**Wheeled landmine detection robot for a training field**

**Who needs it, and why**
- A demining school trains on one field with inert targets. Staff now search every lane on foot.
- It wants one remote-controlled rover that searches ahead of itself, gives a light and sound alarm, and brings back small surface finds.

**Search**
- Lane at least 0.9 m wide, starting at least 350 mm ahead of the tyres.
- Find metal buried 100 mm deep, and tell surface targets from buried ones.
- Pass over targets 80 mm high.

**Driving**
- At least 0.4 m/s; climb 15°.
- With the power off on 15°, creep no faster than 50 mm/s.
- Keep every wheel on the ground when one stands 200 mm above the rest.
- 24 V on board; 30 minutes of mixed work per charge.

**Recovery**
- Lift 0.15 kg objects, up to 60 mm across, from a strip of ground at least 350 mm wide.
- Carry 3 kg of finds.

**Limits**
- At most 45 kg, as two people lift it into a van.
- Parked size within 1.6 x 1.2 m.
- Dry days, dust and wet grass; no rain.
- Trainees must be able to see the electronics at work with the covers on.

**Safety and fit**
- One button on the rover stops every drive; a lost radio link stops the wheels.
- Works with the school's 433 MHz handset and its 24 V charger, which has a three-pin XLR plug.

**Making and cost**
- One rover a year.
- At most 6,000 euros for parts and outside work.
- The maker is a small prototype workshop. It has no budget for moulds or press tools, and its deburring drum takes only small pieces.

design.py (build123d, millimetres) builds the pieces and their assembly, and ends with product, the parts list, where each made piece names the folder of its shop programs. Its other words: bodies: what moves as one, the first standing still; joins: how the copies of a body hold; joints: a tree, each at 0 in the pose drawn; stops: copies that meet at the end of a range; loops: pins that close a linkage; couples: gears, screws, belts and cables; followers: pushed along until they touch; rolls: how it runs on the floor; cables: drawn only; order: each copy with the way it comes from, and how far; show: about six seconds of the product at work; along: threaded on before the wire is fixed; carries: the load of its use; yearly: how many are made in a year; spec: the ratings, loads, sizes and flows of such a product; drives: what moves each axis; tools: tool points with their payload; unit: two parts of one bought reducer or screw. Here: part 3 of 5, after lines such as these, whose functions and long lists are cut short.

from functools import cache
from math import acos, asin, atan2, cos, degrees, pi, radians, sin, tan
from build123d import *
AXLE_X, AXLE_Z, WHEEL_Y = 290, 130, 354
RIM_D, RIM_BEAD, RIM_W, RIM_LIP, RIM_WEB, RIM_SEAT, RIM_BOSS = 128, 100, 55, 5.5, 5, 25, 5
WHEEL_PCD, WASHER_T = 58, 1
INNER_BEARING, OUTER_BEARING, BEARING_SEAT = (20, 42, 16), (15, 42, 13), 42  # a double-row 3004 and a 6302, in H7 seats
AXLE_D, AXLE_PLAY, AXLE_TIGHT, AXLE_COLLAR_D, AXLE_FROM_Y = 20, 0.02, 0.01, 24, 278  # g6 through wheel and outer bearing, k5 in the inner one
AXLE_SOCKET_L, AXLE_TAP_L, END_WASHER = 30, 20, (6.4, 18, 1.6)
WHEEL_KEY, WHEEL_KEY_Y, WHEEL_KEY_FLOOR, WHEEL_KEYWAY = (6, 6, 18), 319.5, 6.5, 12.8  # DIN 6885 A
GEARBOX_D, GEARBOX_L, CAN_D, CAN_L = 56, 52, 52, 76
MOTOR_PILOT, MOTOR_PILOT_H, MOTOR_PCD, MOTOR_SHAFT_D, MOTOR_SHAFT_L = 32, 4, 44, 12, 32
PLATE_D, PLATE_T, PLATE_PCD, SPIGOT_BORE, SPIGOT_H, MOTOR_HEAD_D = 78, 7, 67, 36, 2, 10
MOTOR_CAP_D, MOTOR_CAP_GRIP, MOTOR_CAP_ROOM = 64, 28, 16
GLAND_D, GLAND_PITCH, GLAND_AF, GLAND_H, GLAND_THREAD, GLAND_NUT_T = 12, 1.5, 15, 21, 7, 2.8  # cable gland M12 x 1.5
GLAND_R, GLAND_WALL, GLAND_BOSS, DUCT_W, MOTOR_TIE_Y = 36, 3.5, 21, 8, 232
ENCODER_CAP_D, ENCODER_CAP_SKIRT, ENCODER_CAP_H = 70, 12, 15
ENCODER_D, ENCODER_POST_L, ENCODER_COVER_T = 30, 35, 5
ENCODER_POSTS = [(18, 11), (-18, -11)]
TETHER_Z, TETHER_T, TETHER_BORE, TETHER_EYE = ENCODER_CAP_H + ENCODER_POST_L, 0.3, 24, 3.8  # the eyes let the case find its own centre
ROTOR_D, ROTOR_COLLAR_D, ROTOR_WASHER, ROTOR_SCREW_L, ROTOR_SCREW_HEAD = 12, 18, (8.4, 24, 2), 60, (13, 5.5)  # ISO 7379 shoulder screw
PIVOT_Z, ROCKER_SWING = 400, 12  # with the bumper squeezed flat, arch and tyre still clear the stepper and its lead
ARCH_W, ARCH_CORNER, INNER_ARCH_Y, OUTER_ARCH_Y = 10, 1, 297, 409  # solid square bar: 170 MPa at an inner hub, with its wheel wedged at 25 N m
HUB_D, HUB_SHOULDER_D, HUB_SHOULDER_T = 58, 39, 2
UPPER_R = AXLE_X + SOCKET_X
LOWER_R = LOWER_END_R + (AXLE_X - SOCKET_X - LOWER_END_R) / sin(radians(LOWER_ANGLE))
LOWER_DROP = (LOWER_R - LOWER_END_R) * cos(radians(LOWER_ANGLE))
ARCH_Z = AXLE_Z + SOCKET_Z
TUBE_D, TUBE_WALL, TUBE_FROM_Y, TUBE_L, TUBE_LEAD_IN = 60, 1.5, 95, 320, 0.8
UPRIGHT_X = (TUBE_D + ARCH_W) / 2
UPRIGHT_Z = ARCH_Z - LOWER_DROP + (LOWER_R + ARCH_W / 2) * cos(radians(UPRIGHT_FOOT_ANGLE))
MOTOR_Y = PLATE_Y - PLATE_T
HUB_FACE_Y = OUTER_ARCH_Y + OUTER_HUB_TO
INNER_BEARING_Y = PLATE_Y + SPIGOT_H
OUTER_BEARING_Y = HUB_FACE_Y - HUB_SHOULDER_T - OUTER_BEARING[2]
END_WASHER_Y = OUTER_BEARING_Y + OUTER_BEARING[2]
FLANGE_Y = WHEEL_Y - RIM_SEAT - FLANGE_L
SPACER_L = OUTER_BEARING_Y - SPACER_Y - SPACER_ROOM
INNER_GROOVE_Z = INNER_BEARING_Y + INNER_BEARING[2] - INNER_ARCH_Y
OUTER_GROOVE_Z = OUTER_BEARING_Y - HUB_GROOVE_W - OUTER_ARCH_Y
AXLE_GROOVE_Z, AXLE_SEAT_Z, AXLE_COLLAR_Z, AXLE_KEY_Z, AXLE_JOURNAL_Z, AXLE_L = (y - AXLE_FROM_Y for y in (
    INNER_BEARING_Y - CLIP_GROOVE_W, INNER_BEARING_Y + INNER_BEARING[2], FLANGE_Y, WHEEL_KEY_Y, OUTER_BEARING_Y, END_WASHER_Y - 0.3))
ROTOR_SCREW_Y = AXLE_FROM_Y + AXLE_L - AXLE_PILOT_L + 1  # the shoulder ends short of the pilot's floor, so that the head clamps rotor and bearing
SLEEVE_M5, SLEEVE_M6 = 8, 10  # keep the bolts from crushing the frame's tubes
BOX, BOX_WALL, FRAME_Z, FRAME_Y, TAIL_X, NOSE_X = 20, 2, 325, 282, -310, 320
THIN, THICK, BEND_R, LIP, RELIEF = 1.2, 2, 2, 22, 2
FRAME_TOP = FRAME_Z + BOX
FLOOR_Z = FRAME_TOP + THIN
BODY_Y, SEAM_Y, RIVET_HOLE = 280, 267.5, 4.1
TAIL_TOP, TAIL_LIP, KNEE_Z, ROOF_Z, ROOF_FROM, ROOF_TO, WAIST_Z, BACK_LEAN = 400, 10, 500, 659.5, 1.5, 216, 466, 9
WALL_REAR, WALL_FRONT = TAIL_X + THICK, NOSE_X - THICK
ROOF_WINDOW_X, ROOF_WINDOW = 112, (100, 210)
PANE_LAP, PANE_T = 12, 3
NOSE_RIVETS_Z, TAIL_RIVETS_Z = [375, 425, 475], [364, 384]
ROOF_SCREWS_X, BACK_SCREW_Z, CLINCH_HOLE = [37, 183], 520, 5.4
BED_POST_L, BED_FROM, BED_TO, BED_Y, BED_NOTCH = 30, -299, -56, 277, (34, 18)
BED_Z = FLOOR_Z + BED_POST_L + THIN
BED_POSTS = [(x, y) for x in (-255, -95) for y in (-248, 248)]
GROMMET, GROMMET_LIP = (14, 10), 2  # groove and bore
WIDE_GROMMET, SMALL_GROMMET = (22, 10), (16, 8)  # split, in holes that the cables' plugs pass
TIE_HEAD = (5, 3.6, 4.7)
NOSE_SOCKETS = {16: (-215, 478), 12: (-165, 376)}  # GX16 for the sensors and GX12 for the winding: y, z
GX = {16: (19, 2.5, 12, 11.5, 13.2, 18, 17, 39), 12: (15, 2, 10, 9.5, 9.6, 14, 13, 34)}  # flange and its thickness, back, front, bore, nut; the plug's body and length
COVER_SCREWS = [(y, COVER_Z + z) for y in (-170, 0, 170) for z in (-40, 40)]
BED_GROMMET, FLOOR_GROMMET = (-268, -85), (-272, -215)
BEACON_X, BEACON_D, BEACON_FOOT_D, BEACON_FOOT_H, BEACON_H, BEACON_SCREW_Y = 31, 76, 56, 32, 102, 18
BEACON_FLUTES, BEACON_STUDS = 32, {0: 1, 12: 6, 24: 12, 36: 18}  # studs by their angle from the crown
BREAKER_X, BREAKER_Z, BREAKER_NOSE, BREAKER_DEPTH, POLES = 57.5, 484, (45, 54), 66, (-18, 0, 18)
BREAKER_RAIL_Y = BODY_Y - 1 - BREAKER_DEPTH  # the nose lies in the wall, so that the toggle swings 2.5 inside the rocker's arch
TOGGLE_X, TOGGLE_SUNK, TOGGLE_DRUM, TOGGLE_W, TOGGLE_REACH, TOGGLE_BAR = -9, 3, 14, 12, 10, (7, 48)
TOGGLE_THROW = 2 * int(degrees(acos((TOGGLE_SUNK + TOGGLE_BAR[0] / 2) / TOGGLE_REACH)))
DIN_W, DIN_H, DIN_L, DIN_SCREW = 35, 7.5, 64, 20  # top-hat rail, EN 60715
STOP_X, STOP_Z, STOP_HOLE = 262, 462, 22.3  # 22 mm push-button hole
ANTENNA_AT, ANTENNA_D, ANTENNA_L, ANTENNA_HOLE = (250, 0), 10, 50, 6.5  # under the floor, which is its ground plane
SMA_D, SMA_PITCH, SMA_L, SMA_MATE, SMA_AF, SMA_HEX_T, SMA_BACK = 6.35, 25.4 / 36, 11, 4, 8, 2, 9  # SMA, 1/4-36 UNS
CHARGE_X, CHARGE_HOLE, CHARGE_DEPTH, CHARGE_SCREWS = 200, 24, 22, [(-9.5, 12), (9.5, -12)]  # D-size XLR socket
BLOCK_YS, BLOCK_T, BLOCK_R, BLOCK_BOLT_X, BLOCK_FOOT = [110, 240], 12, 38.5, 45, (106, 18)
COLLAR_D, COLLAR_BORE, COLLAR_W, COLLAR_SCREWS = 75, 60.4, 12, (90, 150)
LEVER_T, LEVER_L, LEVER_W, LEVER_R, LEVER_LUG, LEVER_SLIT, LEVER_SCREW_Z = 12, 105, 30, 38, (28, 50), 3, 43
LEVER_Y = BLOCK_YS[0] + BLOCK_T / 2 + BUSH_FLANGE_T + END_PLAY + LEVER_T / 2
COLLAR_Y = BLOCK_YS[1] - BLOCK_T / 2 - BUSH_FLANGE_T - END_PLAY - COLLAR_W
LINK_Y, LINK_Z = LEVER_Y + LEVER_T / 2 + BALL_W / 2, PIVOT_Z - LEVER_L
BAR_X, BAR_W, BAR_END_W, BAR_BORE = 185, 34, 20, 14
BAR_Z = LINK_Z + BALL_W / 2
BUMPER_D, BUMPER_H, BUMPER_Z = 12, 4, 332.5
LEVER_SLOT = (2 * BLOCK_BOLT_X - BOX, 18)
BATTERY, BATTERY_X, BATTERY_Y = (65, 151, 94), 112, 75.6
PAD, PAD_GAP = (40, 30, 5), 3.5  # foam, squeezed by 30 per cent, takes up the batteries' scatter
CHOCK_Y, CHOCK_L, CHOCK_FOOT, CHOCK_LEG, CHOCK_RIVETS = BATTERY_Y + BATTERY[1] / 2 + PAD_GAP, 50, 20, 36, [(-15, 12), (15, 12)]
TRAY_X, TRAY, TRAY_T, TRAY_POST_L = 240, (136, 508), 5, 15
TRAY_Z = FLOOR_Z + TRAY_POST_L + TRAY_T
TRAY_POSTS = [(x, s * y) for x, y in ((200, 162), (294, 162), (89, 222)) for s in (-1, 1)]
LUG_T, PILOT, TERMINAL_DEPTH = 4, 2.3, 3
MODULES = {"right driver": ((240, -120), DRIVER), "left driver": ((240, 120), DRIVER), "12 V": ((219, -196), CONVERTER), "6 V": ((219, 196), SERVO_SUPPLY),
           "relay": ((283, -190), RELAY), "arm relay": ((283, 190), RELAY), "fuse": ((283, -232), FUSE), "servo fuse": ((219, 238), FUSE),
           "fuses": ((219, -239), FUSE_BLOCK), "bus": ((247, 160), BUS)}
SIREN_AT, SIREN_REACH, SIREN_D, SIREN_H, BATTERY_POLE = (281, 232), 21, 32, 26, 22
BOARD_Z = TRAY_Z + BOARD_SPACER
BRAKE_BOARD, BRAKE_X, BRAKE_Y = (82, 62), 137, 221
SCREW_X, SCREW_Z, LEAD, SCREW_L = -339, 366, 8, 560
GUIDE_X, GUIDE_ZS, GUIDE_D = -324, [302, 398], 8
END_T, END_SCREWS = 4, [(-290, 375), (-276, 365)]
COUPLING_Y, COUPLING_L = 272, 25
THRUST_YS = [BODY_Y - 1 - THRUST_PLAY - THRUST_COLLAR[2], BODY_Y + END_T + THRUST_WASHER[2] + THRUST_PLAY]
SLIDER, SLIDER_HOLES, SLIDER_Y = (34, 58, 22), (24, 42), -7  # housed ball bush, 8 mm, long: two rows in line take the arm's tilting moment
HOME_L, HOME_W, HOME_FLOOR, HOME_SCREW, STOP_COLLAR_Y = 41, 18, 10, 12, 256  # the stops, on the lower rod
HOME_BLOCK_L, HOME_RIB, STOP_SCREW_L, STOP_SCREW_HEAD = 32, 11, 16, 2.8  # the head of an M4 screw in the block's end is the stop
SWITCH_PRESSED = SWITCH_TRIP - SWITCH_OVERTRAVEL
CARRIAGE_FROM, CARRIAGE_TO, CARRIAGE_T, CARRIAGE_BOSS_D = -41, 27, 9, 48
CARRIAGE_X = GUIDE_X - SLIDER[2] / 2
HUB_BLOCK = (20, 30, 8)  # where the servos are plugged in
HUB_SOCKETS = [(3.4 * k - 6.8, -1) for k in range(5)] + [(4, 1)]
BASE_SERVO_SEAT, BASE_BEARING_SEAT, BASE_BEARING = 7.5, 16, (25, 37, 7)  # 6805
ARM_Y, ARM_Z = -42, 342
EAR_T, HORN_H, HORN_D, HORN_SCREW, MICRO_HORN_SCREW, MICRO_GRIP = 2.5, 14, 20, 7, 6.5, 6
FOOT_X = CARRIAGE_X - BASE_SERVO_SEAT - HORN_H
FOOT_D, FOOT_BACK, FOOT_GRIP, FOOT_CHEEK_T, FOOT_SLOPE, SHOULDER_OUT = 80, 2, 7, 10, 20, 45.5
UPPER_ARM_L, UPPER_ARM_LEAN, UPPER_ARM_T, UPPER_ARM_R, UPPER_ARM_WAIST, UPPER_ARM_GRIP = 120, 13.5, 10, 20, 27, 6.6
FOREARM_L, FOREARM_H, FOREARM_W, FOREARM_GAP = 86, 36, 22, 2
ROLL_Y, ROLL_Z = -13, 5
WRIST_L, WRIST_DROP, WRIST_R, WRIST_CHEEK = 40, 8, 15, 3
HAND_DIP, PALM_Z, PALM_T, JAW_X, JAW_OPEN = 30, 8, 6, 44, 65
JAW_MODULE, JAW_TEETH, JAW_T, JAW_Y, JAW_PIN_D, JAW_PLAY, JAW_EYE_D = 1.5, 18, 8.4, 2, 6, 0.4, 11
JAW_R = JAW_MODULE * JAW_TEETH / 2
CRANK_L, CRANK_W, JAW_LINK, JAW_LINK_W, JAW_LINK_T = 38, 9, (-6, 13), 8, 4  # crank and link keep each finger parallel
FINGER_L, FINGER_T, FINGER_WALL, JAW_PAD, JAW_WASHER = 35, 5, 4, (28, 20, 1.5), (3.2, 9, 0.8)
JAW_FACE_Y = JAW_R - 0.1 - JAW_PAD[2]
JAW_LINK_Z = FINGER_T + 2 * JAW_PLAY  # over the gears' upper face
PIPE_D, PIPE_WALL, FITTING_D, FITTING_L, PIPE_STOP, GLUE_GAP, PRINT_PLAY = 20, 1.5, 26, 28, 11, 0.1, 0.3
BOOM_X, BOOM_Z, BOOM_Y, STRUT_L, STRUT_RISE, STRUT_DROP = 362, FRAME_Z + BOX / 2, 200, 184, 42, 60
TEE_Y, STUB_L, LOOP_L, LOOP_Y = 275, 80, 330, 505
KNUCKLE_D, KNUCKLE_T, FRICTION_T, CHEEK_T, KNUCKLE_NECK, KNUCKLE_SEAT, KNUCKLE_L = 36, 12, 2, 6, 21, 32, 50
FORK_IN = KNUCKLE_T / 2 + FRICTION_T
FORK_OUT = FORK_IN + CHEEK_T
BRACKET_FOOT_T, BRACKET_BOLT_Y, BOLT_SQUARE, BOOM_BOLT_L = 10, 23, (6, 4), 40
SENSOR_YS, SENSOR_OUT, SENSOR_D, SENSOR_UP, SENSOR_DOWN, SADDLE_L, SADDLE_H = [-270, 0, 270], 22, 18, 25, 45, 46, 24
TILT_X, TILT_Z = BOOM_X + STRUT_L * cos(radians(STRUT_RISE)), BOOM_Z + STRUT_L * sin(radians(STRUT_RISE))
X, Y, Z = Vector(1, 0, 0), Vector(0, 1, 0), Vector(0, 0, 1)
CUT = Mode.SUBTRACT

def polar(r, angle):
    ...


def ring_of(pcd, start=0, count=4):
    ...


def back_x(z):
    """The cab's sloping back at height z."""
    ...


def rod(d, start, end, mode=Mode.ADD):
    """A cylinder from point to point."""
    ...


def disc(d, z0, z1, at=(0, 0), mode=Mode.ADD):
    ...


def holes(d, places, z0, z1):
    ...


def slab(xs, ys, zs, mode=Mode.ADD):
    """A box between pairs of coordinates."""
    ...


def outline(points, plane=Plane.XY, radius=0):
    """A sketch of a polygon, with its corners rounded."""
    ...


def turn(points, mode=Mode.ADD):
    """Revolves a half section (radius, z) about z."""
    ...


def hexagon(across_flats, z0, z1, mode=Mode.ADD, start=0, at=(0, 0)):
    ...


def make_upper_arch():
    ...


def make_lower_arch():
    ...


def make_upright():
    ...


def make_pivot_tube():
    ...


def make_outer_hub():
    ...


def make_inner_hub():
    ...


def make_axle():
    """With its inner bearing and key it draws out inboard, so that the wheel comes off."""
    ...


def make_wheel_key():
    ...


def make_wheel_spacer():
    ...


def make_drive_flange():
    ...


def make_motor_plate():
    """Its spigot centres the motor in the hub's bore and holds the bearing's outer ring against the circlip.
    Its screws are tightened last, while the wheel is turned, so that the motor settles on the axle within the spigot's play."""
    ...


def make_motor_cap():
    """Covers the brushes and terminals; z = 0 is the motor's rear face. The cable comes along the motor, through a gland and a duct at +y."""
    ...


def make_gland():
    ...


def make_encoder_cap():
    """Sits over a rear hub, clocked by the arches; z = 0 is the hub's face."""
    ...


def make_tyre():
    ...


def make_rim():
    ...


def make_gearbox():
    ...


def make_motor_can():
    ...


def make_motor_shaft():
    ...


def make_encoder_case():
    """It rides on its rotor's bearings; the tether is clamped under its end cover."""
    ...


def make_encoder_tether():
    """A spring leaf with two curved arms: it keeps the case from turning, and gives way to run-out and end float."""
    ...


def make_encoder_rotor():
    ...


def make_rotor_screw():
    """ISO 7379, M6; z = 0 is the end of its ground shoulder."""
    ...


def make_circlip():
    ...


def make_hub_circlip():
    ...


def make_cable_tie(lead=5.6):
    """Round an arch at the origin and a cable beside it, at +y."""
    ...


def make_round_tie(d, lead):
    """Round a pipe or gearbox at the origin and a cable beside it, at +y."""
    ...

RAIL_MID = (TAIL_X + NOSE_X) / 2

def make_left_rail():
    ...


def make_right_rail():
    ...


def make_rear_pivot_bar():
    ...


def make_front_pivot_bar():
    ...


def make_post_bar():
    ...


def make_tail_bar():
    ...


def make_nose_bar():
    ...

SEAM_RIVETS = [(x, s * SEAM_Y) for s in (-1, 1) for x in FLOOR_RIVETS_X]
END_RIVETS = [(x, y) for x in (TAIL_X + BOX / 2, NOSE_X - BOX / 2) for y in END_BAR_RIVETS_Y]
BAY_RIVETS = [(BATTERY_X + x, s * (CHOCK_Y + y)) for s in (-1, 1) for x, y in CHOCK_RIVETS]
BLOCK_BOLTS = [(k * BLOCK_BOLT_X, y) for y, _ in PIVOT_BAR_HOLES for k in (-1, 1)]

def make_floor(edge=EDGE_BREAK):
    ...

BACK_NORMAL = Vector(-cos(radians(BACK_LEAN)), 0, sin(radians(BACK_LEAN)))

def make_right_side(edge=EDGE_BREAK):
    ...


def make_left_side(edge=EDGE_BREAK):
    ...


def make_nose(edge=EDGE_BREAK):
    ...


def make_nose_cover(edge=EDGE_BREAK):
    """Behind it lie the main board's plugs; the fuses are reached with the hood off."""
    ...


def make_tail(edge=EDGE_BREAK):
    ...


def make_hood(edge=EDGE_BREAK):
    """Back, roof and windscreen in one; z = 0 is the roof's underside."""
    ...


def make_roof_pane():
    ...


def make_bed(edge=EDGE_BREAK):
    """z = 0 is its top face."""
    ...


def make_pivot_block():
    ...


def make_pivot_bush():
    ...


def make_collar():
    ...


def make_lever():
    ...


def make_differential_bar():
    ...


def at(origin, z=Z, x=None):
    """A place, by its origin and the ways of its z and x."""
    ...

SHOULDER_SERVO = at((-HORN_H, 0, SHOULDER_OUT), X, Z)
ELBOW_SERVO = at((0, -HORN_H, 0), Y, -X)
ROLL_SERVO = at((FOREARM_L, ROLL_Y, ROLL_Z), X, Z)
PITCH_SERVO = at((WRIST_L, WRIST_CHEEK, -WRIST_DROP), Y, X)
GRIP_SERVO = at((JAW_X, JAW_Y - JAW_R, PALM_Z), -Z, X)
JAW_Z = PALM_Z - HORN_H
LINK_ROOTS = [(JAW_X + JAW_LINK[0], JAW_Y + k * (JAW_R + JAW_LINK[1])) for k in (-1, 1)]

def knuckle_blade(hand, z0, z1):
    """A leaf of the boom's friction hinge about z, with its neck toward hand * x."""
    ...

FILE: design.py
@cache
def make_boom_bracket():
    """A fork: the bolt's head and the wing nut both bear on cheeks that stand still, so the boom can't turn the nut.
    It has no stop: a knock on the loop folds the boom back against the friction."""
    back, half, square = NOSE_X - BOOM_X, BRACKET_BOLT_Y + 8, (BOLT_SQUARE[0] + 0.5) / 2
    with BuildPart() as bracket:
        for s in (-1, 1):
            knuckle_blade(-1, s * FORK_IN, s * FORK_OUT)
            slab((back, -KNUCKLE_NECK), (-PIPE_D / 2, PIPE_D / 2), (s * FORK_IN, s * FORK_OUT))
        slab((-square, square), (-square, square), (-FORK_OUT, BOLT_SQUARE[1] + 0.5 - FORK_OUT), CUT)  # keeps the bolt from turning
        slab((back, back + BRACKET_FOOT_T), (-BOX / 2, BOX / 2), (-half, half))
        for z in (-BRACKET_BOLT_Y, BRACKET_BOLT_Y):
            rod(5.5, (back, 0, z), (back + BRACKET_FOOT_T, 0, z), CUT)
    return bracket.part


@cache
def make_knuckle():
    with BuildPart() as knuckle:
        knuckle_blade(1, -KNUCKLE_T / 2, KNUCKLE_T / 2)
        rod(FITTING_D + 1, X * KNUCKLE_NECK, X * KNUCKLE_L)
        rod(PIPE_D + PRINT_PLAY, X * KNUCKLE_SEAT, X * KNUCKLE_L, CUT)
    return knuckle.part


@cache
def make_saddle():
    """Holds a sensor on the front pipe, which runs along y."""
    half = SADDLE_L / 2
    with BuildPart() as saddle:
        rod(PIPE_D + 6, -Y * half, Y * half)
        for s in (-1, 1):
            rod(PIPE_D + 10, Y * s * 5, Y * s * (half - 4))
        disc(SENSOR_D + 8, -SADDLE_H / 2, SADDLE_H / 2, (SENSOR_OUT, 0))
        slab((0, SENSOR_OUT), (-10, 10), (-SADDLE_H / 2, SADDLE_H / 2))
        rod(PIPE_D + PRINT_PLAY, -Y * half, Y * half, CUT)
        holes(SENSOR_D + 0.4, [(SENSOR_OUT, 0)], -SADDLE_H, SADDLE_H)
    return saddle.part


@cache
def make_sensor():
    with BuildPart() as sensor:
        disc(SENSOR_D, -SENSOR_DOWN, SENSOR_UP - 5)
        disc(SENSOR_D - 3, SENSOR_UP - 5, SENSOR_UP)
        disc(SENSOR_D - 4, -SENSOR_DOWN, 1 - SENSOR_DOWN, mode=CUT)
    return sensor.part


# ================================================================ Bought electrical units
def make_beacon_base():
    r = BEACON_D / 2
    with BuildPart() as base:
        turn([(10, 0), (BEACON_FOOT_D / 2, 0), (BEACON_FOOT_D / 2 + 2, BEACON_FOOT_H - 12), (r - 1, BEACON_FOOT_H - 8), (r - 1, BEACON_FOOT_H), (0, BEACON_FOOT_H), (0, 10), (10, 10)])
        holes(4, [(0, -BEACON_SCREW_Y), (0, BEACON_SCREW_Y)], 0, 14)
    return base.part


def make_beacon_lens():
    r, dome = BEACON_D / 2 - 2, BEACON_H - BEACON_D / 2 + 4
    with BuildPart() as lens:
        with BuildSketch(Plane.XZ):
            with BuildLine():
                Polyline((0, BEACON_H), (0, BEACON_FOOT_H), (r + 2, BEACON_FOOT_H), (r + 2, BEACON_FOOT_H + 6), (r, BEACON_FOOT_H + 7), (r - 2, dome))
                RadiusArc((r - 2, dome), (0, BEACON_H), 2 - r)
            make_face()
        revolve(axis=Axis.Z)
        for place in ring_of(2 * r - 2, 20, 8):
            disc(5, BEACON_FOOT_H + 6, BEACON_FOOT_H + 22, place)
        for k in range(BEACON_FLUTES):
            angle = 20 + k * 360 / BEACON_FLUTES
            rod(3, (*polar(r - 0.9, angle), BEACON_FOOT_H + 5), (*polar(r - 3, angle), dome))
        with Locations(*[Pos(0, 0, dome) * Rot(0, 0, 10 + k * 360 / count) * Rot(0, lean, 0) * Pos(0, 0, r - 4.3) for lean, count in BEACON_STUDS.items() for k in range(count)]):
            Sphere(3)
    return lens.part


def make_breaker():
    """Three poles of 18 along y; z = 0 lies on the rail's lips."""
    nose, half = BREAKER_NOSE[0] / 2, BREAKER_NOSE[1] / 2
    side = [(DIN_W / 2 + 0.05, 0), (DIN_W / 2 + 0.05, -1.05), (DIN_W / 2 - 0.6, -1.05), (DIN_W / 2 + 0.5, -5), (40, -5), (40, 44), (nose, 44), (nose, BREAKER_DEPTH)]
    with BuildPart() as breaker:
        extrude(outline(side + [(-x, z) for x, z in side[::-1]], Plane.XZ), half, both=True)
        for y in (-9, 9):
            slab((-nose, nose), (y - 0.4, y + 0.4), (BREAKER_DEPTH - 0.8, BREAKER_DEPTH), CUT)
        holes(7, [(x, y) for x in (-32, 32) for y in POLES], 38, 44)
        for y in POLES:
            rod(TOGGLE_DRUM + 0.2, *[(TOGGLE_X, y + k * (TOGGLE_W / 2 + 0.1), BREAKER_DEPTH - TOGGLE_SUNK) for k in (-1, 1)], CUT)
    return breaker.part


def make_breaker_toggle():
    """Three drums on the axis y, with their levers along z, joined by a bar."""
    d, length = TOGGLE_BAR
    with BuildPart() as toggle:
        for y in POLES:
            rod(TOGGLE_DRUM, (0, y - TOGGLE_W / 2, 0), (0, y + TOGGLE_W / 2, 0))
            slab((-d / 4, d / 4), (y - TOGGLE_W / 2, y + TOGGLE_W / 2), (0, TOGGLE_REACH))
        rod(d, (0, -length / 2, TOGGLE_REACH), (0, length / 2, TOGGLE_REACH))
    return toggle.part


def make_din_rail():
    side = [(13.5, 0), (13.5, DIN_H - 1), (DIN_W / 2, DIN_H - 1), (DIN_W / 2, DIN_H), (12.5, DIN_H), (12.5, 1)]
    with BuildPart() as rail:
        extrude(outline(side + [(-x, z) for x, z in side[::-1]], Plane.XZ), DIN_L / 2, both=True)
        holes(RIVET_HOLE, [(0, -DIN_SCREW), (0, DIN_SCREW)], 0, 1)
    return rail.part


def make_stop_body():
    with BuildPart() as body:
        disc(29.5, 0, 11)
        fillet(body.edges().group_by(Axis.Z)[-1], 1.2)
        disc(22, -13, 0)
        disc(18.3, 5, 11, mode=CUT)
    return body.part


def make_stop_head():
    with BuildPart() as head:
        disc(40, 20, 39)
        fillet(head.edges().group_by(Axis.Z)[-1], 9.5)
        fillet(head.edges().group_by(Axis.Z)[0], 1.5)
        disc(18, 10.2, 20)
    return head.part


def make_stop_nut():
    with BuildPart() as nut:
        disc(29, -THICK - 6, -THICK)
        holes(2.9, ring_of(29, 0, 12), -THICK - 6, -THICK)
        disc(22, -THICK - 6, -THICK, mode=CUT)
    return nut.part


def make_stop_contacts():
    with BuildPart() as contacts:
        extrude(outline([(-14.75, -14.75), (14.75, -14.75), (14.75, 14.75), (-14.75, 14.75)], Plane.XY.offset(-19), 2), 6)
        slab((-4.85, 4.85), (-19, 19), (-47, -19))
        for s in (-1, 1):  # the wires go in at the ends
            slab((-2.25, 2.25), (s * 13, s * 19), (-41.25, -36.75), CUT)
            disc(6.5, -47, -46, (0, s * 14), CUT)
    return contacts.part


def make_gx_socket(size):
    """z = 0 is the panel's back."""
    rim, rim_t, back, front, bore, *_ = GX[size]
    with BuildPart() as socket:
        disc(size, -back, front)
        disc(rim, -rim_t, 0)
        disc(bore, 1, front, mode=CUT)
    return socket.part


def make_gx_plug(size):
    rim, _, _, front, bore, _, body, length = GX[size]
    with BuildPart() as plug:
        turn([(0, 1), (bore / 2 - 0.15, 1), (bore / 2 - 0.15, front), (size / 2, front), (size / 2, 4.5), (rim / 2, 4.5), (rim / 2, front + 3), (body / 2, front + 3),
              (body / 2, length - 12), (body / 2 - 2, length - 7), (body / 2 - 2, length + 1), (0, length + 1)])
        slab((-body / 2, body / 2), (-2, 2), (length - 5, length))  # the cable's clamp
    return plug.part


def make_antenna_socket():
    """z = 0 is the panel's back."""
    with BuildPart() as socket:
        disc(SMA_D, 0, SMA_L)
        hexagon(SMA_AF, -SMA_HEX_T, 0)
        disc(3, -SMA_BACK, -SMA_HEX_T)  # the lead's ferrule
    return socket.part


def make_antenna():
    """A helix in a rubber sleeve; z = 0 is the mouth of its plug."""
    r = ANTENNA_D / 2
    with BuildPart() as antenna:
        turn([(0, 0), (r, 0), (r, 12), (r - 1, ANTENNA_L), (0, ANTENNA_L)])
        fillet(antenna.edges().filter_by(GeomType.CIRCLE).sort_by(Axis.Z)[-1], 2)
        disc(SMA_D, 0, SMA_MATE, mode=CUT)
    return antenna.part


def make_charge_socket():
    with BuildPart() as socket:
        with BuildSketch():
            RectangleRounded(26, 31, 3.5)
        extrude(amount=2)
        disc(CHARGE_HOLE - 0.4, -CHARGE_DEPTH, 0)
        disc(19.2, -14, 2, mode=CUT)
        disc(15.5, -14, 1)
        holes(2.6, ring_of(8, 180, 4)[:3], -10, 1)
        holes(3.2, CHARGE_SCREWS, 0, 2)
    return socket.part


def make_line_connector():
    with BuildPart() as connector:
        slab((-5, 5), (-4, 4), (-9, 9))
        slab((-2, 2), (4, 5.5), (-5, 6))  # latch
        disc(5, -9, 9, mode=CUT)
    return connector.part


def make_servo_hub():
    with BuildPart() as block:
        with BuildSketch():
            RectangleRounded(*HUB_BLOCK[:2], 1.5)
        extrude(amount=HUB_BLOCK[2])
        for x, s in HUB_SOCKETS:
            slab((x - 1.3, x + 1.3), (s * HUB_BLOCK[1] / 2, s * (HUB_BLOCK[1] / 2 - 1)), (1, HUB_BLOCK[2] - 1), CUT)
    return block.part


@cache
def make_battery():
    with BuildPart() as battery:
        with BuildSketch():
            RectangleRounded(*BATTERY[:2], 3)
        extrude(amount=BATTERY[2])
        for x in (-BATTERY_POLE, BATTERY_POLE):
            slab((x - 3, x + 3), (BATTERY[1] / 2 - 20, BATTERY[1] / 2 - 8), (BATTERY[2], BATTERY[2] + 5))  # blade terminals
    return battery.part


@cache
def make_module(name):
    """A cased unit with a screw lug at each end."""
    reach, width, height, fins, terminals = MODULES[name][1]
    half = reach - 6
    with BuildPart() as module:
        with BuildSketch():
            SlotCenterToCenter(2 * reach, 10)
        extrude(amount=LUG_T)
        extrude(outline([(-half, -width / 2), (half, -width / 2), (half, width / 2), (-half, width / 2)], radius=2), height)
        for k in range(fins):
            y = (k - (fins - 1) / 2) * width / (fins + 1)
            slab((16 - half, half - 16), (y - 2, y + 2), (height - 8, height), CUT)
        holes(6.5, terminals.values(), height - TERMINAL_DEPTH, height)
        holes(3.4, [(-reach, 0), (reach, 0)], 0, LUG_T)
    return module.part


def make_siren():
    reach = SIREN_REACH
    with BuildPart() as siren:
        with BuildSketch():
            SlotCenterToCenter(2 * reach, 10)
        extrude(amount=LUG_T)
        disc(SIREN_D, 0, SIREN_H)
        disc(10, SIREN_H - 6, SIREN_H, mode=CUT)
        holes(3.4, [(-reach, 0), (reach, 0)], 0, LUG_T)
    return siren.part


# ================================================================ Standard parts
CAP_HEADS = {2: (3.8, 1.5), 3: (5.5, 2.5), 4: (7, 3), 5: (8.5, 4), 6: (10, 5), 8: (13, 6)}  # head, key
BUTTON_HEADS = {4: (7.6, 2.5), 5: (9.5, 3), 6: (10.5, 4)}
LOCK_NUTS = {5: (8, 4.7, 6.2), 6: (10, 5.2, 7)}  # across flats, hexagon's height, height


@cache
def make_cap_screw(d, length):
    head, key = CAP_HEADS[d]
    with BuildPart() as screw:
        turn([(0, -length), (0.4 * d, -length), (d / 2, 0.1 * d - length), (d / 2, 0), (head / 2, 0), (head / 2, 0.9 * d), (0.45 * head, d), (0, d)])
        hexagon(key, 0.45 * d, d, CUT)
    return screw.part


@cache
def make_button_screw(d, length):
    head, key = BUTTON_HEADS[d]
    with BuildPart() as screw:
        turn([(0, -length), (0.4 * d, -length), (d / 2, 0.1 * d - length), (d / 2, 0), (head / 2, 0), (head / 2, 0.08 * d), (0.42 * head, 0.28 * d), (0.25 * head, 0.55 * d), (0, 0.55 * d)])
        hexagon(key, 0.2 * d, d, CUT)
    return screw.part


def make_stop_screw():
    with BuildPart() as screw:
        turn([(0, -STOP_SCREW_L), (1.6, -STOP_SCREW_L), (2, 0.4 - STOP_SCREW_L), (2, 0), (0, 0)])
        hexagon(7, 0, STOP_SCREW_HEAD)
    return screw.part


@cache
def make_tapping_screw(d, length):
    with BuildPart() as screw:
        turn([(0, -length), (0.1 * d, -length), (d / 2, 0.8 * d - length), (d / 2, 0), (0.95 * d, 0), (0.95 * d, 0.48 * d), (0.62 * d, 0.83 * d), (0, 0.83 * d)])
        for a, b in ((0.5 * d, 0.1 * d), (0.1 * d, 0.5 * d)):
            slab((-a, a), (-b, b), (0.4 * d, d), CUT)
    return screw.part


@cache
def make_set_screw(d, length):
    with BuildPart() as screw:
        turn([(0, -length), (0.35 * d, -length), (d / 2, 0.15 * d - length), (d / 2, 0), (0, 0)])
        hexagon(d / 2, -0.5 * d, 0, CUT)
    return screw.part

@cache
def make_carriage_bolt():
    """DIN 603, M6."""
    half, tip = BOLT_SQUARE[0] / 2, -BOOM_BOLT_L
    with BuildPart() as bolt:
        with BuildSketch(Plane.XZ):
            with BuildLine():
                Polyline((0, 3.5), (0, tip), (2.4, tip), (3, tip + 0.6), (3, 0), (8, 0))
                TangentArc((0, 3.5), (8, 0), tangent=(1, 0))
            make_face()
        revolve(axis=Axis.Z)
        slab((-half, half), (-half, half), (-BOLT_SQUARE[1], 0))
    return bolt.part


@cache
def make_nut(d, across_flats, height, over_all=0):
    with BuildPart() as nut:
        hexagon(across_flats, 0, height)
        if over_all:
            disc(0.93 * across_flats, height, over_all)
        disc(d, 0, max(height, over_all), mode=CUT)
    return nut.part


def make_lock_nut(d):
    return make_nut(d, *LOCK_NUTS[d])


@cache
def make_wing_nut():
    with BuildPart() as nut:
        turn([(0, 0), (6, 0), (4.8, 7.8), (0, 7.8)])
        for s in (-1, 1):
            extrude(outline([(s * 4, 2.8), (s * 8, 2.8), (s * 15, 12), (s * 13, 15.5), (s * 8, 14), (s * 4, 7.8)], Plane.XZ), 1.2, both=True)
        disc(6, 0, 16, mode=CUT)
    return nut.part


@cache
def make_ring(bore, outside, height):
    """A washer, spacer, bearing ring or plain rod, standing on z = 0."""
    with BuildPart() as ring:
        disc(outside, 0, height)
        if bore:
            disc(bore, 0, height, mode=CUT)
    return ring.part


@cache
def make_threaded_rod(d, length):
    with BuildPart() as part:
        disc(d, -length, 0)
    return part.part


@cache
def make_flanged_bush(bore, outside, length, rim):
    with BuildPart() as bush:
        disc(rim, 0, 1)
        disc(outside, 1 - length, 0)
        disc(bore + 0.04, -length, 1, mode=CUT)
    return bush.part


@cache
def make_rivet(grip):
    with BuildPart() as rivet:
        turn([(0, 0.5), (1.2, 0.5), (1.2, 1.7), (2.7, 1.4), (4.2, 0.6), (4.2, 0), (2, 0), (2, -grip), (2.9, -grip - 0.3), (2.9, -grip - 1.8), (2.1, -grip - 4), (1.8, -grip - 5.5), (0, -grip - 5.5)])
    return rivet.part


@cache
def make_clinch_nut():
    with BuildPart() as nut:
        turn([(2, -0.9), (CLINCH_HOLE / 2, -0.9), (CLINCH_HOLE / 2, 0), (3.95, 0), (3.95, 2), (2, 2)])
    return nut.part


@cache
def make_insert(d):
    with BuildPart() as insert:
        disc(d + 1, -5, 0)
        disc(d, -5, 0, mode=CUT)
    return insert.part


@cache
def make_grommet(hole, bore):
    with BuildPart() as grommet:
        for z in (0, -THIN - GROMMET_LIP):
            disc(hole + 2 * GROMMET_LIP, z, z + GROMMET_LIP)
        fillet(grommet.edges().filter_by(GeomType.CIRCLE), 0.8)
        disc(hole, -THIN, 0)
        disc(bore, -THIN - GROMMET_LIP, GROMMET_LIP, mode=CUT)
    return grommet.part


@cache
def make_relief_tie(bundle):
    """Drawn tight round the cables behind a grommet, which its head can't pass."""
    length, height, width = TIE_HEAD
    with BuildPart() as tie:
        disc(bundle + 2, -1.25, 1.25)
        slab((-length / 2, length / 2), (bundle / 2, bundle / 2 + height), (-width / 2, width / 2))
        slab((-1, 1), (bundle / 2 + 1, bundle / 2 + height), (-1.55, 1.55), CUT)  # for the tail
        disc(bundle, -width, width, mode=CUT)
    return tie.part


@cache
def make_tube_ring():
    """Guards the cables from the inner edge of a pivot tube."""
    bore = TUBE_D / 2 - TUBE_WALL - GLUE_GAP
    with BuildPart() as ring:
        turn([(bore - 2, 10), (bore - 0.5, 10), (bore, 9), (bore, 0), (TUBE_D / 2, 0), (TUBE_D / 2, -3), (bore - 2, -3)])
        fillet(ring.edges().filter_by(GeomType.CIRCLE).group_by(Axis.Z)[0], 1.5)
    return ring.part


@cache
def make_standoff(length):
    with BuildPart() as standoff:
        hexagon(7, 0, length, start=30)
        disc(4, 0, 10, mode=CUT)  # M4
        disc(4, length - 10, length, mode=CUT)
    return standoff.part


# ================================================================ Places
SIDES = (-1, 1)  # right, left
CORNERS = [(s, e) for s in SIDES for e in (-1, 1)]  # right rear, right front, left rear, left front
REAR = [(s, -1) for s in SIDES]


def across(s, x, y, z):
    """On side s, y from the centre plane: z points outboard and y up."""
    return at((x, s * y, z), Y * s, X * -s)


def hub(s, e, y):
    return across(s, e * AXLE_X, y, AXLE_Z)


def hubs(y, corners=CORNERS):
    return [hub(s, e, y) for s, e in corners]


def motors(y):
    """The hubs' places, turned so that y points to the rover's middle."""
    return [hub(s, e, y) * Rot(0, 0, -90 * e * s) for s, e in CORNERS]


def pattern(places, points, z=0, down=False):
    """Places at the points of each given place; down turns a screw's head toward -z."""
    return [place * Pos(x, y, z) * Rot(180 * down, 0, 0) for place in places for x, y in points]


def radial(place, angle, r, z):
    """A screw that points at the place's z axis, from radius r."""
    return place * at((*polar(r, angle), z), (*polar(1, angle), 0))


def level(points, z, down=False):
    return pattern([Location()], points, z, down)


def spot(place, *point):
    return (place * Pos(*point)).position


def way(place, vector):
    return spot(place, *vector) - place.position


MOTOR_CAPS = motors(MOTOR_Y - GEARBOX_L - CAN_L)
GLANDS = pattern(MOTOR_CAPS, [(0, GLAND_R)], MOTOR_CAP_GRIP)
BALLS = [Vector(x, s * LINK_Y, LINK_Z) for s in SIDES for x in (0, BAR_X)]
ROD_ENDS = [at(ball, -X, Z) if ball.X == 0 else at(ball, X, Y) for ball in BALLS]
BALL_BOLTS = [at(ball, Y * (ball.Y / LINK_Y) if ball.X == 0 else -Z) for ball in BALLS]
LEVERS = [at((0, s * LEVER_Y, PIVOT_Z), -Y, X) for s in SIDES]
BLOCKS = [at((0, s * y, PIVOT_Z), Y * s * k, X * -s * k) for s in SIDES for y, k in zip(BLOCK_YS, (1, -1))]
COLLARS = [across(s, 0, COLLAR_Y, PIVOT_Z) for s in SIDES]
HOOD_SCREWS = ([at((x, s * SEAM_Y, ROOF_Z)) for s in SIDES for x in ROOF_SCREWS_X] + [at((back_x(BACK_SCREW_Z), s * SEAM_Y, BACK_SCREW_Z), BACK_NORMAL) for s in SIDES])
BEACON = Pos(BEACON_X, 0, ROOF_Z + THIN)
BREAKER = at((BREAKER_X, -BREAKER_RAIL_Y, BREAKER_Z), -Y, X)
TOGGLE = BREAKER * Pos(TOGGLE_X, 0, BREAKER_DEPTH - TOGGLE_SUNK) * Rot(0, -TOGGLE_THROW / 2, 0)
STOP = across(1, STOP_X, BODY_Y, STOP_Z)
BATTERIES = [Pos(BATTERY_X, s * BATTERY_Y, FLOOR_Z) * Rot(0, 0, 90 - 90 * s) for s in SIDES]
PADS = [battery * place for battery in BATTERIES for place in (  # under the strap, inside its two legs, and on the chock
    at(Z * (BATTERY[2] + PAD_GAP), -Z, Y), *[at((k * (BATTERY[0] / 2 + PAD_GAP), 0, BATTERY[2] / 2), X * -k, Y) for k in (-1, 1)],
    at((0, CHOCK_Y - BATTERY_Y, CHOCK_LEG - 1 - PAD[1] / 2), -Y, X))]
ON_TRAY = {name: Pos(x, y, TRAY_Z) for name, ((x, y), _) in MODULES.items()}
BRAKES = [Pos(BRAKE_X, s * BRAKE_Y, BOARD_Z) for s in SIDES]
CHARGE = across(1, CHARGE_X, BODY_Y, STOP_Z)
NOSE = at((WALL_FRONT + THIN, 0, 0), X, Y)
SENSOR_SOCKET, WINDING_SOCKET = pattern([NOSE], NOSE_SOCKETS.values(), -THIN)
ANTENNA_SOCKET = at((*ANTENNA_AT, FLOOR_Z), -Z, X)
BED_EYE, FLOOR_EYE = Pos(*BED_GROMMET, BED_Z), Pos(*FLOOR_GROMMET, FLOOR_Z)
TIE_OUT = GROMMET_LIP + TIE_HEAD[2] / 2
COIL_X, COIL_Y, COIL_R, CONNECTOR_ANGLE = -243, -108, (46, 62), 720  # the arm's cables lie coiled on the bed


def coil(k, angle):
    """A point of the coil of cable k."""
    loose = lambda a: 0.95 + 0.2 * sin(radians(0.43 * a + 130 * k))
    return Vector(COIL_X + COIL_R[0] * loose(angle) * cos(radians(angle)) + 5 * sin(radians(0.6 * angle + 90 * k)),
                  COIL_Y + COIL_R[1] * loose(angle + 200) * sin(radians(angle)), BED_Z + 4 + 4 * k + (angle - 225) / 125)


CONNECTOR = at(coil(2, CONNECTOR_ANGLE), coil(2, CONNECTOR_ANGLE + 45) - coil(2, CONNECTOR_ANGLE - 45))

STEPPER = at((SCREW_X, -BODY_Y - END_T, SCREW_Z), Y, -X)
COUPLING = at((SCREW_X, -COUPLING_Y, SCREW_Z), Y, Z)
THRUST_COLLARS = [at((SCREW_X, y, SCREW_Z), Y, -X) for y in THRUST_YS]
STOP_COLLAR = at((GUIDE_X, STOP_COLLAR_Y, GUIDE_ZS[0]), Y, -X)
HOME = at((GUIDE_X, -BODY_Y, GUIDE_ZS[0]), Y, -X)
SWITCH = HOME * at((0, -HOME_FLOOR, HOME_L - SWITCH_PRESSED), -Y, X)
CARRIAGE = at((CARRIAGE_X, ARM_Y, ARM_Z), -X, Y)
SERVO_HUB = Pos(CARRIAGE_X - CARRIAGE_T + HUB_BLOCK[0] / 2, ARM_Y + SLIDER_Y, GUIDE_ZS[1] + SLIDER[0] / 2)
BASE_SERVO = CARRIAGE * Pos(0, 0, BASE_SERVO_SEAT)
FOOT = BASE_SERVO * Pos(0, 0, HORN_H)
SHOULDER = Vector(FOOT_X - SHOULDER_OUT, ARM_Y, ARM_Z)
UPPER_ARM = at(SHOULDER, Y, (-sin(radians(UPPER_ARM_LEAN)), 0, cos(radians(UPPER_ARM_LEAN))))
FOREARM = Pos(spot(UPPER_ARM, UPPER_ARM_L, 0, 0))
WRIST = FOREARM * Pos(FOREARM_L + HORN_H, ROLL_Y, ROLL_Z)
HAND = WRIST * Pos(WRIST_L, WRIST_CHEEK + HORN_H, -WRIST_DROP) * Rot(0, HAND_DIP, 0)
JAWS = [HAND * Pos(JAW_X, JAW_Y + k * JAW_R, JAW_Z) for k in (-1, 1)]
FINGERS = [place * Pos(CRANK_L, 0, 0) for place in JAWS]
JAW_LINKS = [HAND * Pos(*root, JAW_Z + JAW_LINK_Z) for root in LINK_ROOTS]
JAW_PADS = [place * at((FINGER_L - JAW_PAD[0] / 2, k * JAW_FACE_Y, JAW_PLAY + JAW_PAD[1] / 2), Y * k, X) for place, k in zip(FINGERS, (1, -1))]
JAW_PINS = [  # the end of each: the idle gear's, the links' roots, the cranks' and the fingers'
    JAWS[1] * at(-Z * (JAW_T + JAW_PLAY), -Z), *[link * at(-Z * JAW_PLAY, -Z) for link in JAW_LINKS],
    *[place * Pos(0, 0, JAW_LINK_Z) for place in FINGERS], *[link * Pos(CRANK_L, 0, JAW_LINK_T + JAW_PLAY) for link in JAW_LINKS]]
SERVOS = [BASE_SERVO, FOOT * SHOULDER_SERVO, FOREARM * ELBOW_SERVO]
SERVO_HORNS = [BASE_SERVO, UPPER_ARM * Pos(0, 0, -HORN_H), UPPER_ARM * Pos(UPPER_ARM_L, 0, -HORN_H)]
MICROS = [FOREARM * ROLL_SERVO, WRIST * PITCH_SERVO, HAND * GRIP_SERVO]
MICRO_HORNS = [MICROS[0], HAND * at((0, -HORN_H, 0), Y, X), MICROS[2]]

STRUT_WAY = Vector(cos(radians(STRUT_RISE)), 0, sin(radians(STRUT_RISE)))
BRACKETS = [at((BOOM_X, s * BOOM_Y, BOOM_Z), Y, X) for s in SIDES]
KNUCKLES = [at(b.position, Y, STRUT_WAY) for b in BRACKETS]
CLAMPS = [at((TILT_X, s * BOOM_Y, TILT_Z), (-STRUT_WAY).cross(Y * s), -STRUT_WAY) for s in SIDES]
LOOP = Pos(TILT_X + STUB_L, 0, TILT_Z)
ELBOWS = [LOOP * at((x, s * y, 0), Z * -s * k, X * k) for x, y, k in ((-STUB_L, TEE_Y, 1), (0, LOOP_Y, 1), (LOOP_L, LOOP_Y, -1)) for s in SIDES]
SADDLES = [LOOP * Pos(LOOP_L, y, 0) for y in SENSOR_YS]


def upper_arch(s, angle, out=0):
    """A point of the outer upper arch, by its angle from the crown."""
    return Vector(UPPER_R * sin(radians(angle)), s * (OUTER_ARCH_Y + out), ARCH_Z + UPPER_R * cos(radians(angle)))


def lower_arch(s, angle, out=0, over=0):
    """A point of the inner lower arch."""
    r = LOWER_R + over
    return Vector(r * sin(radians(angle)), s * (INNER_ARCH_Y + out), ARCH_Z - LOWER_DROP + r * cos(radians(angle)))


UPPER_TIES, LOWER_TIES = [-63, -30], [-45, -28, 21, 38]
LAST_TIE = 62  # beside each tyre, where the motor's cable has changed to the arch's inboard face
TIES = [at(arch(s, a), Vector(cos(radians(a)), 0, -sin(radians(a))) * -s * face, (sin(radians(a)), 0, cos(radians(a))))
        for s in SIDES for arch, angles, face in ((upper_arch, UPPER_TIES, 1), (lower_arch, LOWER_TIES, 1), (lower_arch, (-LAST_TIE, LAST_TIE), -1)) for a in angles]
ARCH_TIES = len(TIES) // 2

if __name__ == "__main__":
    assembly = Compound(children=[
        Pos(RAIL_MID, BOX / 2 - FRAME_Y, FRAME_Z) * make_right_rail(),  # Right rail-1
        Pos(RAIL_MID, FRAME_Y - BOX / 2, FRAME_Z) * make_left_rail(),  # Left rail-1
        at((TAIL_X + BOX / 2, 0, FRAME_Z), Z, Y) * make_tail_bar(),  # Tail bar-1
        at((-BLOCK_BOLT_X, 0, FRAME_Z), Z, Y) * make_rear_pivot_bar(),  # Rear pivot bar-1
        at((BLOCK_BOLT_X, 0, FRAME_Z), Z, Y) * make_front_pivot_bar(),  # Front pivot bar-1
        at((BAR_X, 0, FRAME_Z), Z, Y) * make_post_bar(),  # Post bar-1
        at((NOSE_X - BOX / 2, 0, FRAME_Z), Z, Y) * make_nose_bar(),  # Nose bar-1
        Pos(0, 0, FRAME_TOP) * make_floor(),  # Floor-1
        at((0, -BODY_Y, 0), -Y, X) * make_right_side(),  # Right side-1
        at((0, BODY_Y, 0), -Y, X) * make_left_side(),  # Left side-1
        NOSE * make_nose(),  # Nose-1
        NOSE * make_nose_cover(),  # Nose cover-1
        at((TAIL_X, 0, 0), -X, -Y) * make_tail(),  # Tail-1
        Pos(0, 0, ROOF_Z) * make_hood(),  # Hood-1
        Pos(ROOF_WINDOW_X, 0, ROOF_Z - PANE_T) * make_roof_pane(),  # Roof pane-1
        Pos(0, 0, BED_Z) * make_bed(),  # Bed-1
        *[p * make_rivet(THICK + THIN + BOX_WALL) for p in level(SEAM_RIVETS, FLOOR_Z + THICK)],  # Seam rivet
        *[p * make_rivet(THIN + THICK) for p in level(END_RIVETS, FLOOR_Z) + level(BAY_RIVETS, FLOOR_Z + THICK)],  # Floor rivet
        *[p * make_rivet(THIN + THICK) for p in pattern([NOSE], [(s * SEAM_Y, z) for s in SIDES for z in NOSE_RIVETS_Z])],  # Nose rivet
        *[at((TAIL_X, s * SEAM_Y, z), -X) * make_rivet(2 * THICK) for s in SIDES for z in TAIL_RIVETS_Z],  # Tail rivet
        *[p * Pos(0, 0, -THICK) * Rot(180, 0, 0) * make_clinch_nut() for p in HOOD_SCREWS],  # Clinch nut
        *[p * Pos(0, 0, THIN) * make_button_screw(4, 8) for p in HOOD_SCREWS],  # Hood screw
        *[p * make_clinch_nut() for p in pattern([NOSE], COVER_SCREWS, -THIN, True)],  # Cover nut
        *[p * make_button_screw(4, 8) for p in pattern([NOSE], COVER_SCREWS, THIN)],  # Cover screw
        *[p * make_standoff(BED_POST_L) for p in level(BED_POSTS, FLOOR_Z)],  # Bed post
        *[p * make_standoff(TRAY_POST_L) for p in level(TRAY_POSTS, FLOOR_Z)],  # Tray post
        *[p * make_button_screw(4, 6) for p in level(BED_POSTS + TRAY_POSTS, FRAME_TOP, True)],  # Post screw
        *[p * make_button_screw(4, 8) for p in level(BED_POSTS, BED_Z)],  # Bed screw
        BEACON * make_grommet(*GROMMET),  # Grommet-1
        BED_EYE * make_grommet(*WIDE_GROMMET),  # Bed grommet-1
        FLOOR_EYE * make_grommet(*SMALL_GROMMET),  # Small grommet-1
        SENSOR_SOCKET * make_gx_socket(16),  # Sensor socket-1
        SENSOR_SOCKET * Pos(0, 0, THIN) * make_nut(16, GX[16][5], 2),  # Sensor socket nut-1
        SENSOR_SOCKET * make_gx_plug(16),  # Sensor plug-1
        WINDING_SOCKET * make_gx_socket(12),  # Winding socket-1
        WINDING_SOCKET * Pos(0, 0, THIN) * make_nut(12, GX[12][5], 2),  # Winding socket nut-1
        WINDING_SOCKET * make_gx_plug(12),  # Winding plug-1
        ANTENNA_SOCKET * make_antenna_socket(),  # Antenna socket-1
        ANTENNA_SOCKET * Pos(0, 0, THIN) * make_nut(SMA_D, SMA_AF, SMA_HEX_T),  # Antenna socket nut-1
        ANTENNA_SOCKET * Pos(0, 0, SMA_L - SMA_MATE) * make_antenna(),  # Antenna-1
        CHARGE * make_charge_socket(),  # Charge socket-1
        *[p * make_tapping_screw(2.9, 9.5) for p in pattern([CHARGE], CHARGE_SCREWS, 2)],  # Charge screw
        CONNECTOR * make_line_connector(),  # Line connector-1
        FLOOR_EYE * Pos(0, 0, TIE_OUT) * make_relief_tie(6.5),  # Relief tie-1
        BED_EYE * Pos(0, 0, -THIN - TIE_OUT) * make_relief_tie(9),  # Arm cable tie-1
        BEACON * make_beacon_base(),  # Beacon base-1
        BEACON * make_beacon_lens(),  # Beacon lens-1
        *[p * make_button_screw(4, 10) for p in pattern([BEACON], [(0, s * BEACON_SCREW_Y) for s in SIDES], -THIN, True)],  # Beacon screw

        *[across(s, 0, y, ARCH_Z) * make_upper_arch() for s in SIDES for y in (INNER_ARCH_Y, OUTER_ARCH_Y)],  # Upper arch
        *[across(s, 0, y, ARCH_Z) * make_lower_arch() for s in SIDES for y in (INNER_ARCH_Y, OUTER_ARCH_Y)],  # Lower arch
        *[at((e * UPRIGHT_X, s * y, UPRIGHT_Z), Z, X * e) * make_upright() for s in SIDES for y in (INNER_ARCH_Y, OUTER_ARCH_Y) for e in (-1, 1)],  # Upright
        *[across(s, 0, TUBE_FROM_Y, PIVOT_Z) * make_pivot_tube() for s in SIDES],  # Pivot tube
        *[across(s, 0, TUBE_FROM_Y, PIVOT_Z) * make_tube_ring() for s in SIDES],  # Tube ring
        *[p * make_outer_hub() for p in hubs(OUTER_ARCH_Y)],  # Outer hub
        *[p * make_inner_hub() for p in hubs(INNER_ARCH_Y)],  # Inner hub
        *[p * make_ring(31, *INNER_BEARING[1:]) for p in hubs(INNER_BEARING_Y)],  # Axle bearing outer
        *[p * make_ring(INNER_BEARING[0], 31, INNER_BEARING[2]) for p in hubs(INNER_BEARING_Y)],  # Axle bearing inner
        *[p * make_ring(27, *OUTER_BEARING[1:]) for p in hubs(OUTER_BEARING_Y)],  # Wheel bearing outer
        *[p * make_ring(OUTER_BEARING[0], 27, OUTER_BEARING[2]) for p in hubs(OUTER_BEARING_Y)],  # Wheel bearing inner
        *[hub(s, e, y + 0.05) * make_hub_circlip() for s, e in CORNERS for y in (INNER_ARCH_Y + INNER_GROOVE_Z, OUTER_ARCH_Y + OUTER_GROOVE_Z)],  # Hub circlip
        *[p * make_tyre() for p in hubs(WHEEL_Y)],  # Tyre
        *[p * make_rim() for p in hubs(WHEEL_Y)],  # Rim
        *[p * Rot(0, 0, 180) * make_drive_flange() for p in hubs(FLANGE_Y)],  # Drive flange
        *[p * make_ring(5.3, 10, WASHER_T) for p in pattern(hubs(WHEEL_Y), ring_of(WHEEL_PCD, 45), RIM_WEB / 2)],  # Wheel washer
        *[p * make_cap_screw(5, 35) for p in pattern(hubs(WHEEL_Y), ring_of(WHEEL_PCD, 45), RIM_WEB / 2 + WASHER_T)],  # Wheel bolt
        *[p * make_axle() for p in hubs(AXLE_FROM_Y)],  # Axle
        *[p * Pos(0, 0, AXLE_GROOVE_Z + 0.05) * make_circlip() for p in hubs(AXLE_FROM_Y)],  # Circlip
        *[p * Rot(0, 0, 180) * make_wheel_key() for p in hubs(WHEEL_KEY_Y)],  # Wheel key
        *[p * make_wheel_spacer() for p in hubs(OUTER_BEARING_Y - SPACER_L)],  # Wheel spacer
        *[hub(s, 1, END_WASHER_Y) * make_ring(*END_WASHER) for s in SIDES],  # Axle washer
        *[hub(s, 1, END_WASHER_Y + END_WASHER[2]) * make_button_screw(6, 20) for s in SIDES],  # Axle screw
        *[p * make_motor_plate() for p in hubs(MOTOR_Y)],  # Motor plate
        *[p * make_gearbox() for p in hubs(MOTOR_Y)],  # Gearbox
        *[p * make_motor_can() for p in motors(MOTOR_Y)],  # Motor
        *[p * make_motor_shaft() for p in hubs(MOTOR_Y)],  # Motor shaft
        *[p * make_button_screw(5, 12) for p in pattern(hubs(MOTOR_Y), ring_of(MOTOR_PCD, 45), MOTOR_PILOT_H)],  # Motor screw
        *[p * make_cap_screw(5, 12) for p in pattern(hubs(MOTOR_Y), ring_of(PLATE_PCD), 0, True)],  # Plate screw
        *[p * make_motor_cap() for p in MOTOR_CAPS],  # Motor cap
        *[radial(p, -90, CAN_D / 2 + 6, MOTOR_CAP_GRIP / 2) * make_set_screw(4, 6) for p in MOTOR_CAPS],  # Motor cap screw
        *[p * make_gland() for p in GLANDS],  # Motor gland
        *[p * Pos(0, 0, -GLAND_WALL - GLAND_NUT_T) * Rot(0, 0, 30) * make_nut(GLAND_D, GLAND_AF, GLAND_NUT_T) for p in GLANDS],  # Gland nut
        *[at((e * AXLE_X, s * MOTOR_TIE_Y, AXLE_Z), Y * -e, Z) * make_round_tie(GEARBOX_D, 5.6) for s, e in CORNERS],  # Motor tie
        *[p * make_encoder_cap() for p in hubs(HUB_FACE_Y, REAR)],  # Encoder cap
        *[radial(p, -90, HUB_D / 2 + 6, -ENCODER_CAP_SKIRT / 2) * make_set_screw(4, 6) for p in hubs(HUB_FACE_Y, REAR)],  # Encoder cap screw
        *[radial(p, -90, MOTOR_CAP_D / 2 - 0.2, MOTOR_CAP_GRIP / 2) * make_insert(4) for p in MOTOR_CAPS],  # Motor cap insert
        *[radial(p, -90, ENCODER_CAP_D / 2 - 0.2, -ENCODER_CAP_SKIRT / 2) * make_insert(4) for p in hubs(HUB_FACE_Y, REAR)],  # Encoder cap insert
        *[p * make_insert(3) for p in pattern(hubs(HUB_FACE_Y, REAR), ENCODER_POSTS, ENCODER_CAP_H)],  # Encoder insert
        *[p * make_encoder_case() for p in hubs(HUB_FACE_Y, REAR)],  # Encoder
        *[p * make_encoder_rotor() for p in hubs(HUB_FACE_Y, REAR)],  # Encoder rotor
        *[p * make_encoder_tether() for p in hubs(HUB_FACE_Y, REAR)],  # Encoder tether
        *[p * make_ring(3.2, 6, ENCODER_POST_L) for p in pattern(hubs(HUB_FACE_Y, REAR), ENCODER_POSTS, ENCODER_CAP_H)],  # Encoder spacer
        *[p * make_cap_screw(3, 40) for p in pattern(hubs(HUB_FACE_Y, REAR), ENCODER_POSTS, TETHER_Z + TETHER_T)],  # Encoder screw
        *[p * make_ring(*ROTOR_WASHER) for p in hubs(END_WASHER_Y, REAR)],  # Rotor washer
        *[p * make_rotor_screw() for p in hubs(ROTOR_SCREW_Y, REAR)],  # Rotor screw
        *[p * make_cable_tie() for p in TIES],  # Cable tie

        *[p * make_pivot_block() for p in BLOCKS],  # Pivot block
        *[p * Pos(0, 0, BLOCK_T / 2) * make_pivot_bush() for p in BLOCKS],  # Pivot bush
        *[p * make_cap_screw(6, 35) for p in level(BLOCK_BOLTS, FRAME_Z, True)],  # Block bolt

        *[p * make_ring(6.2, SLEEVE_M6, BOX - BOX_WALL) for p in level(BLOCK_BOLTS, FRAME_Z)],  # Frame sleeve
        *[p * make_collar() for p in COLLARS],  # Collar
        *[radial(p, a, TUBE_D / 2 + 6, COLLAR_W / 2) * make_set_screw(6, 6) for p in COLLARS for a in COLLAR_SCREWS],  # Collar screw
        *[p * make_lever() for p in LEVERS],  # Lever
        *[p * at((LEVER_LUG[0] / 2, LEVER_SCREW_Z, 0), X) * make_cap_screw(5, 25) for p in LEVERS],  # Lever screw
        *[radial(p, 0, LEVER_R, 0) * make_cap_screw(5, 10) for p in LEVERS],  # Pin screw
        *[at((e * LEVER_SLOT[0] / 2, s * LEVER_Y, BUMPER_Z), X * -e) * make_ring(0, BUMPER_D, BUMPER_H) for s, e in CORNERS],  # Bumper
        at((BAR_X, 0, BAR_Z), Z, Y) * make_differential_bar(),  # Differential bar-1
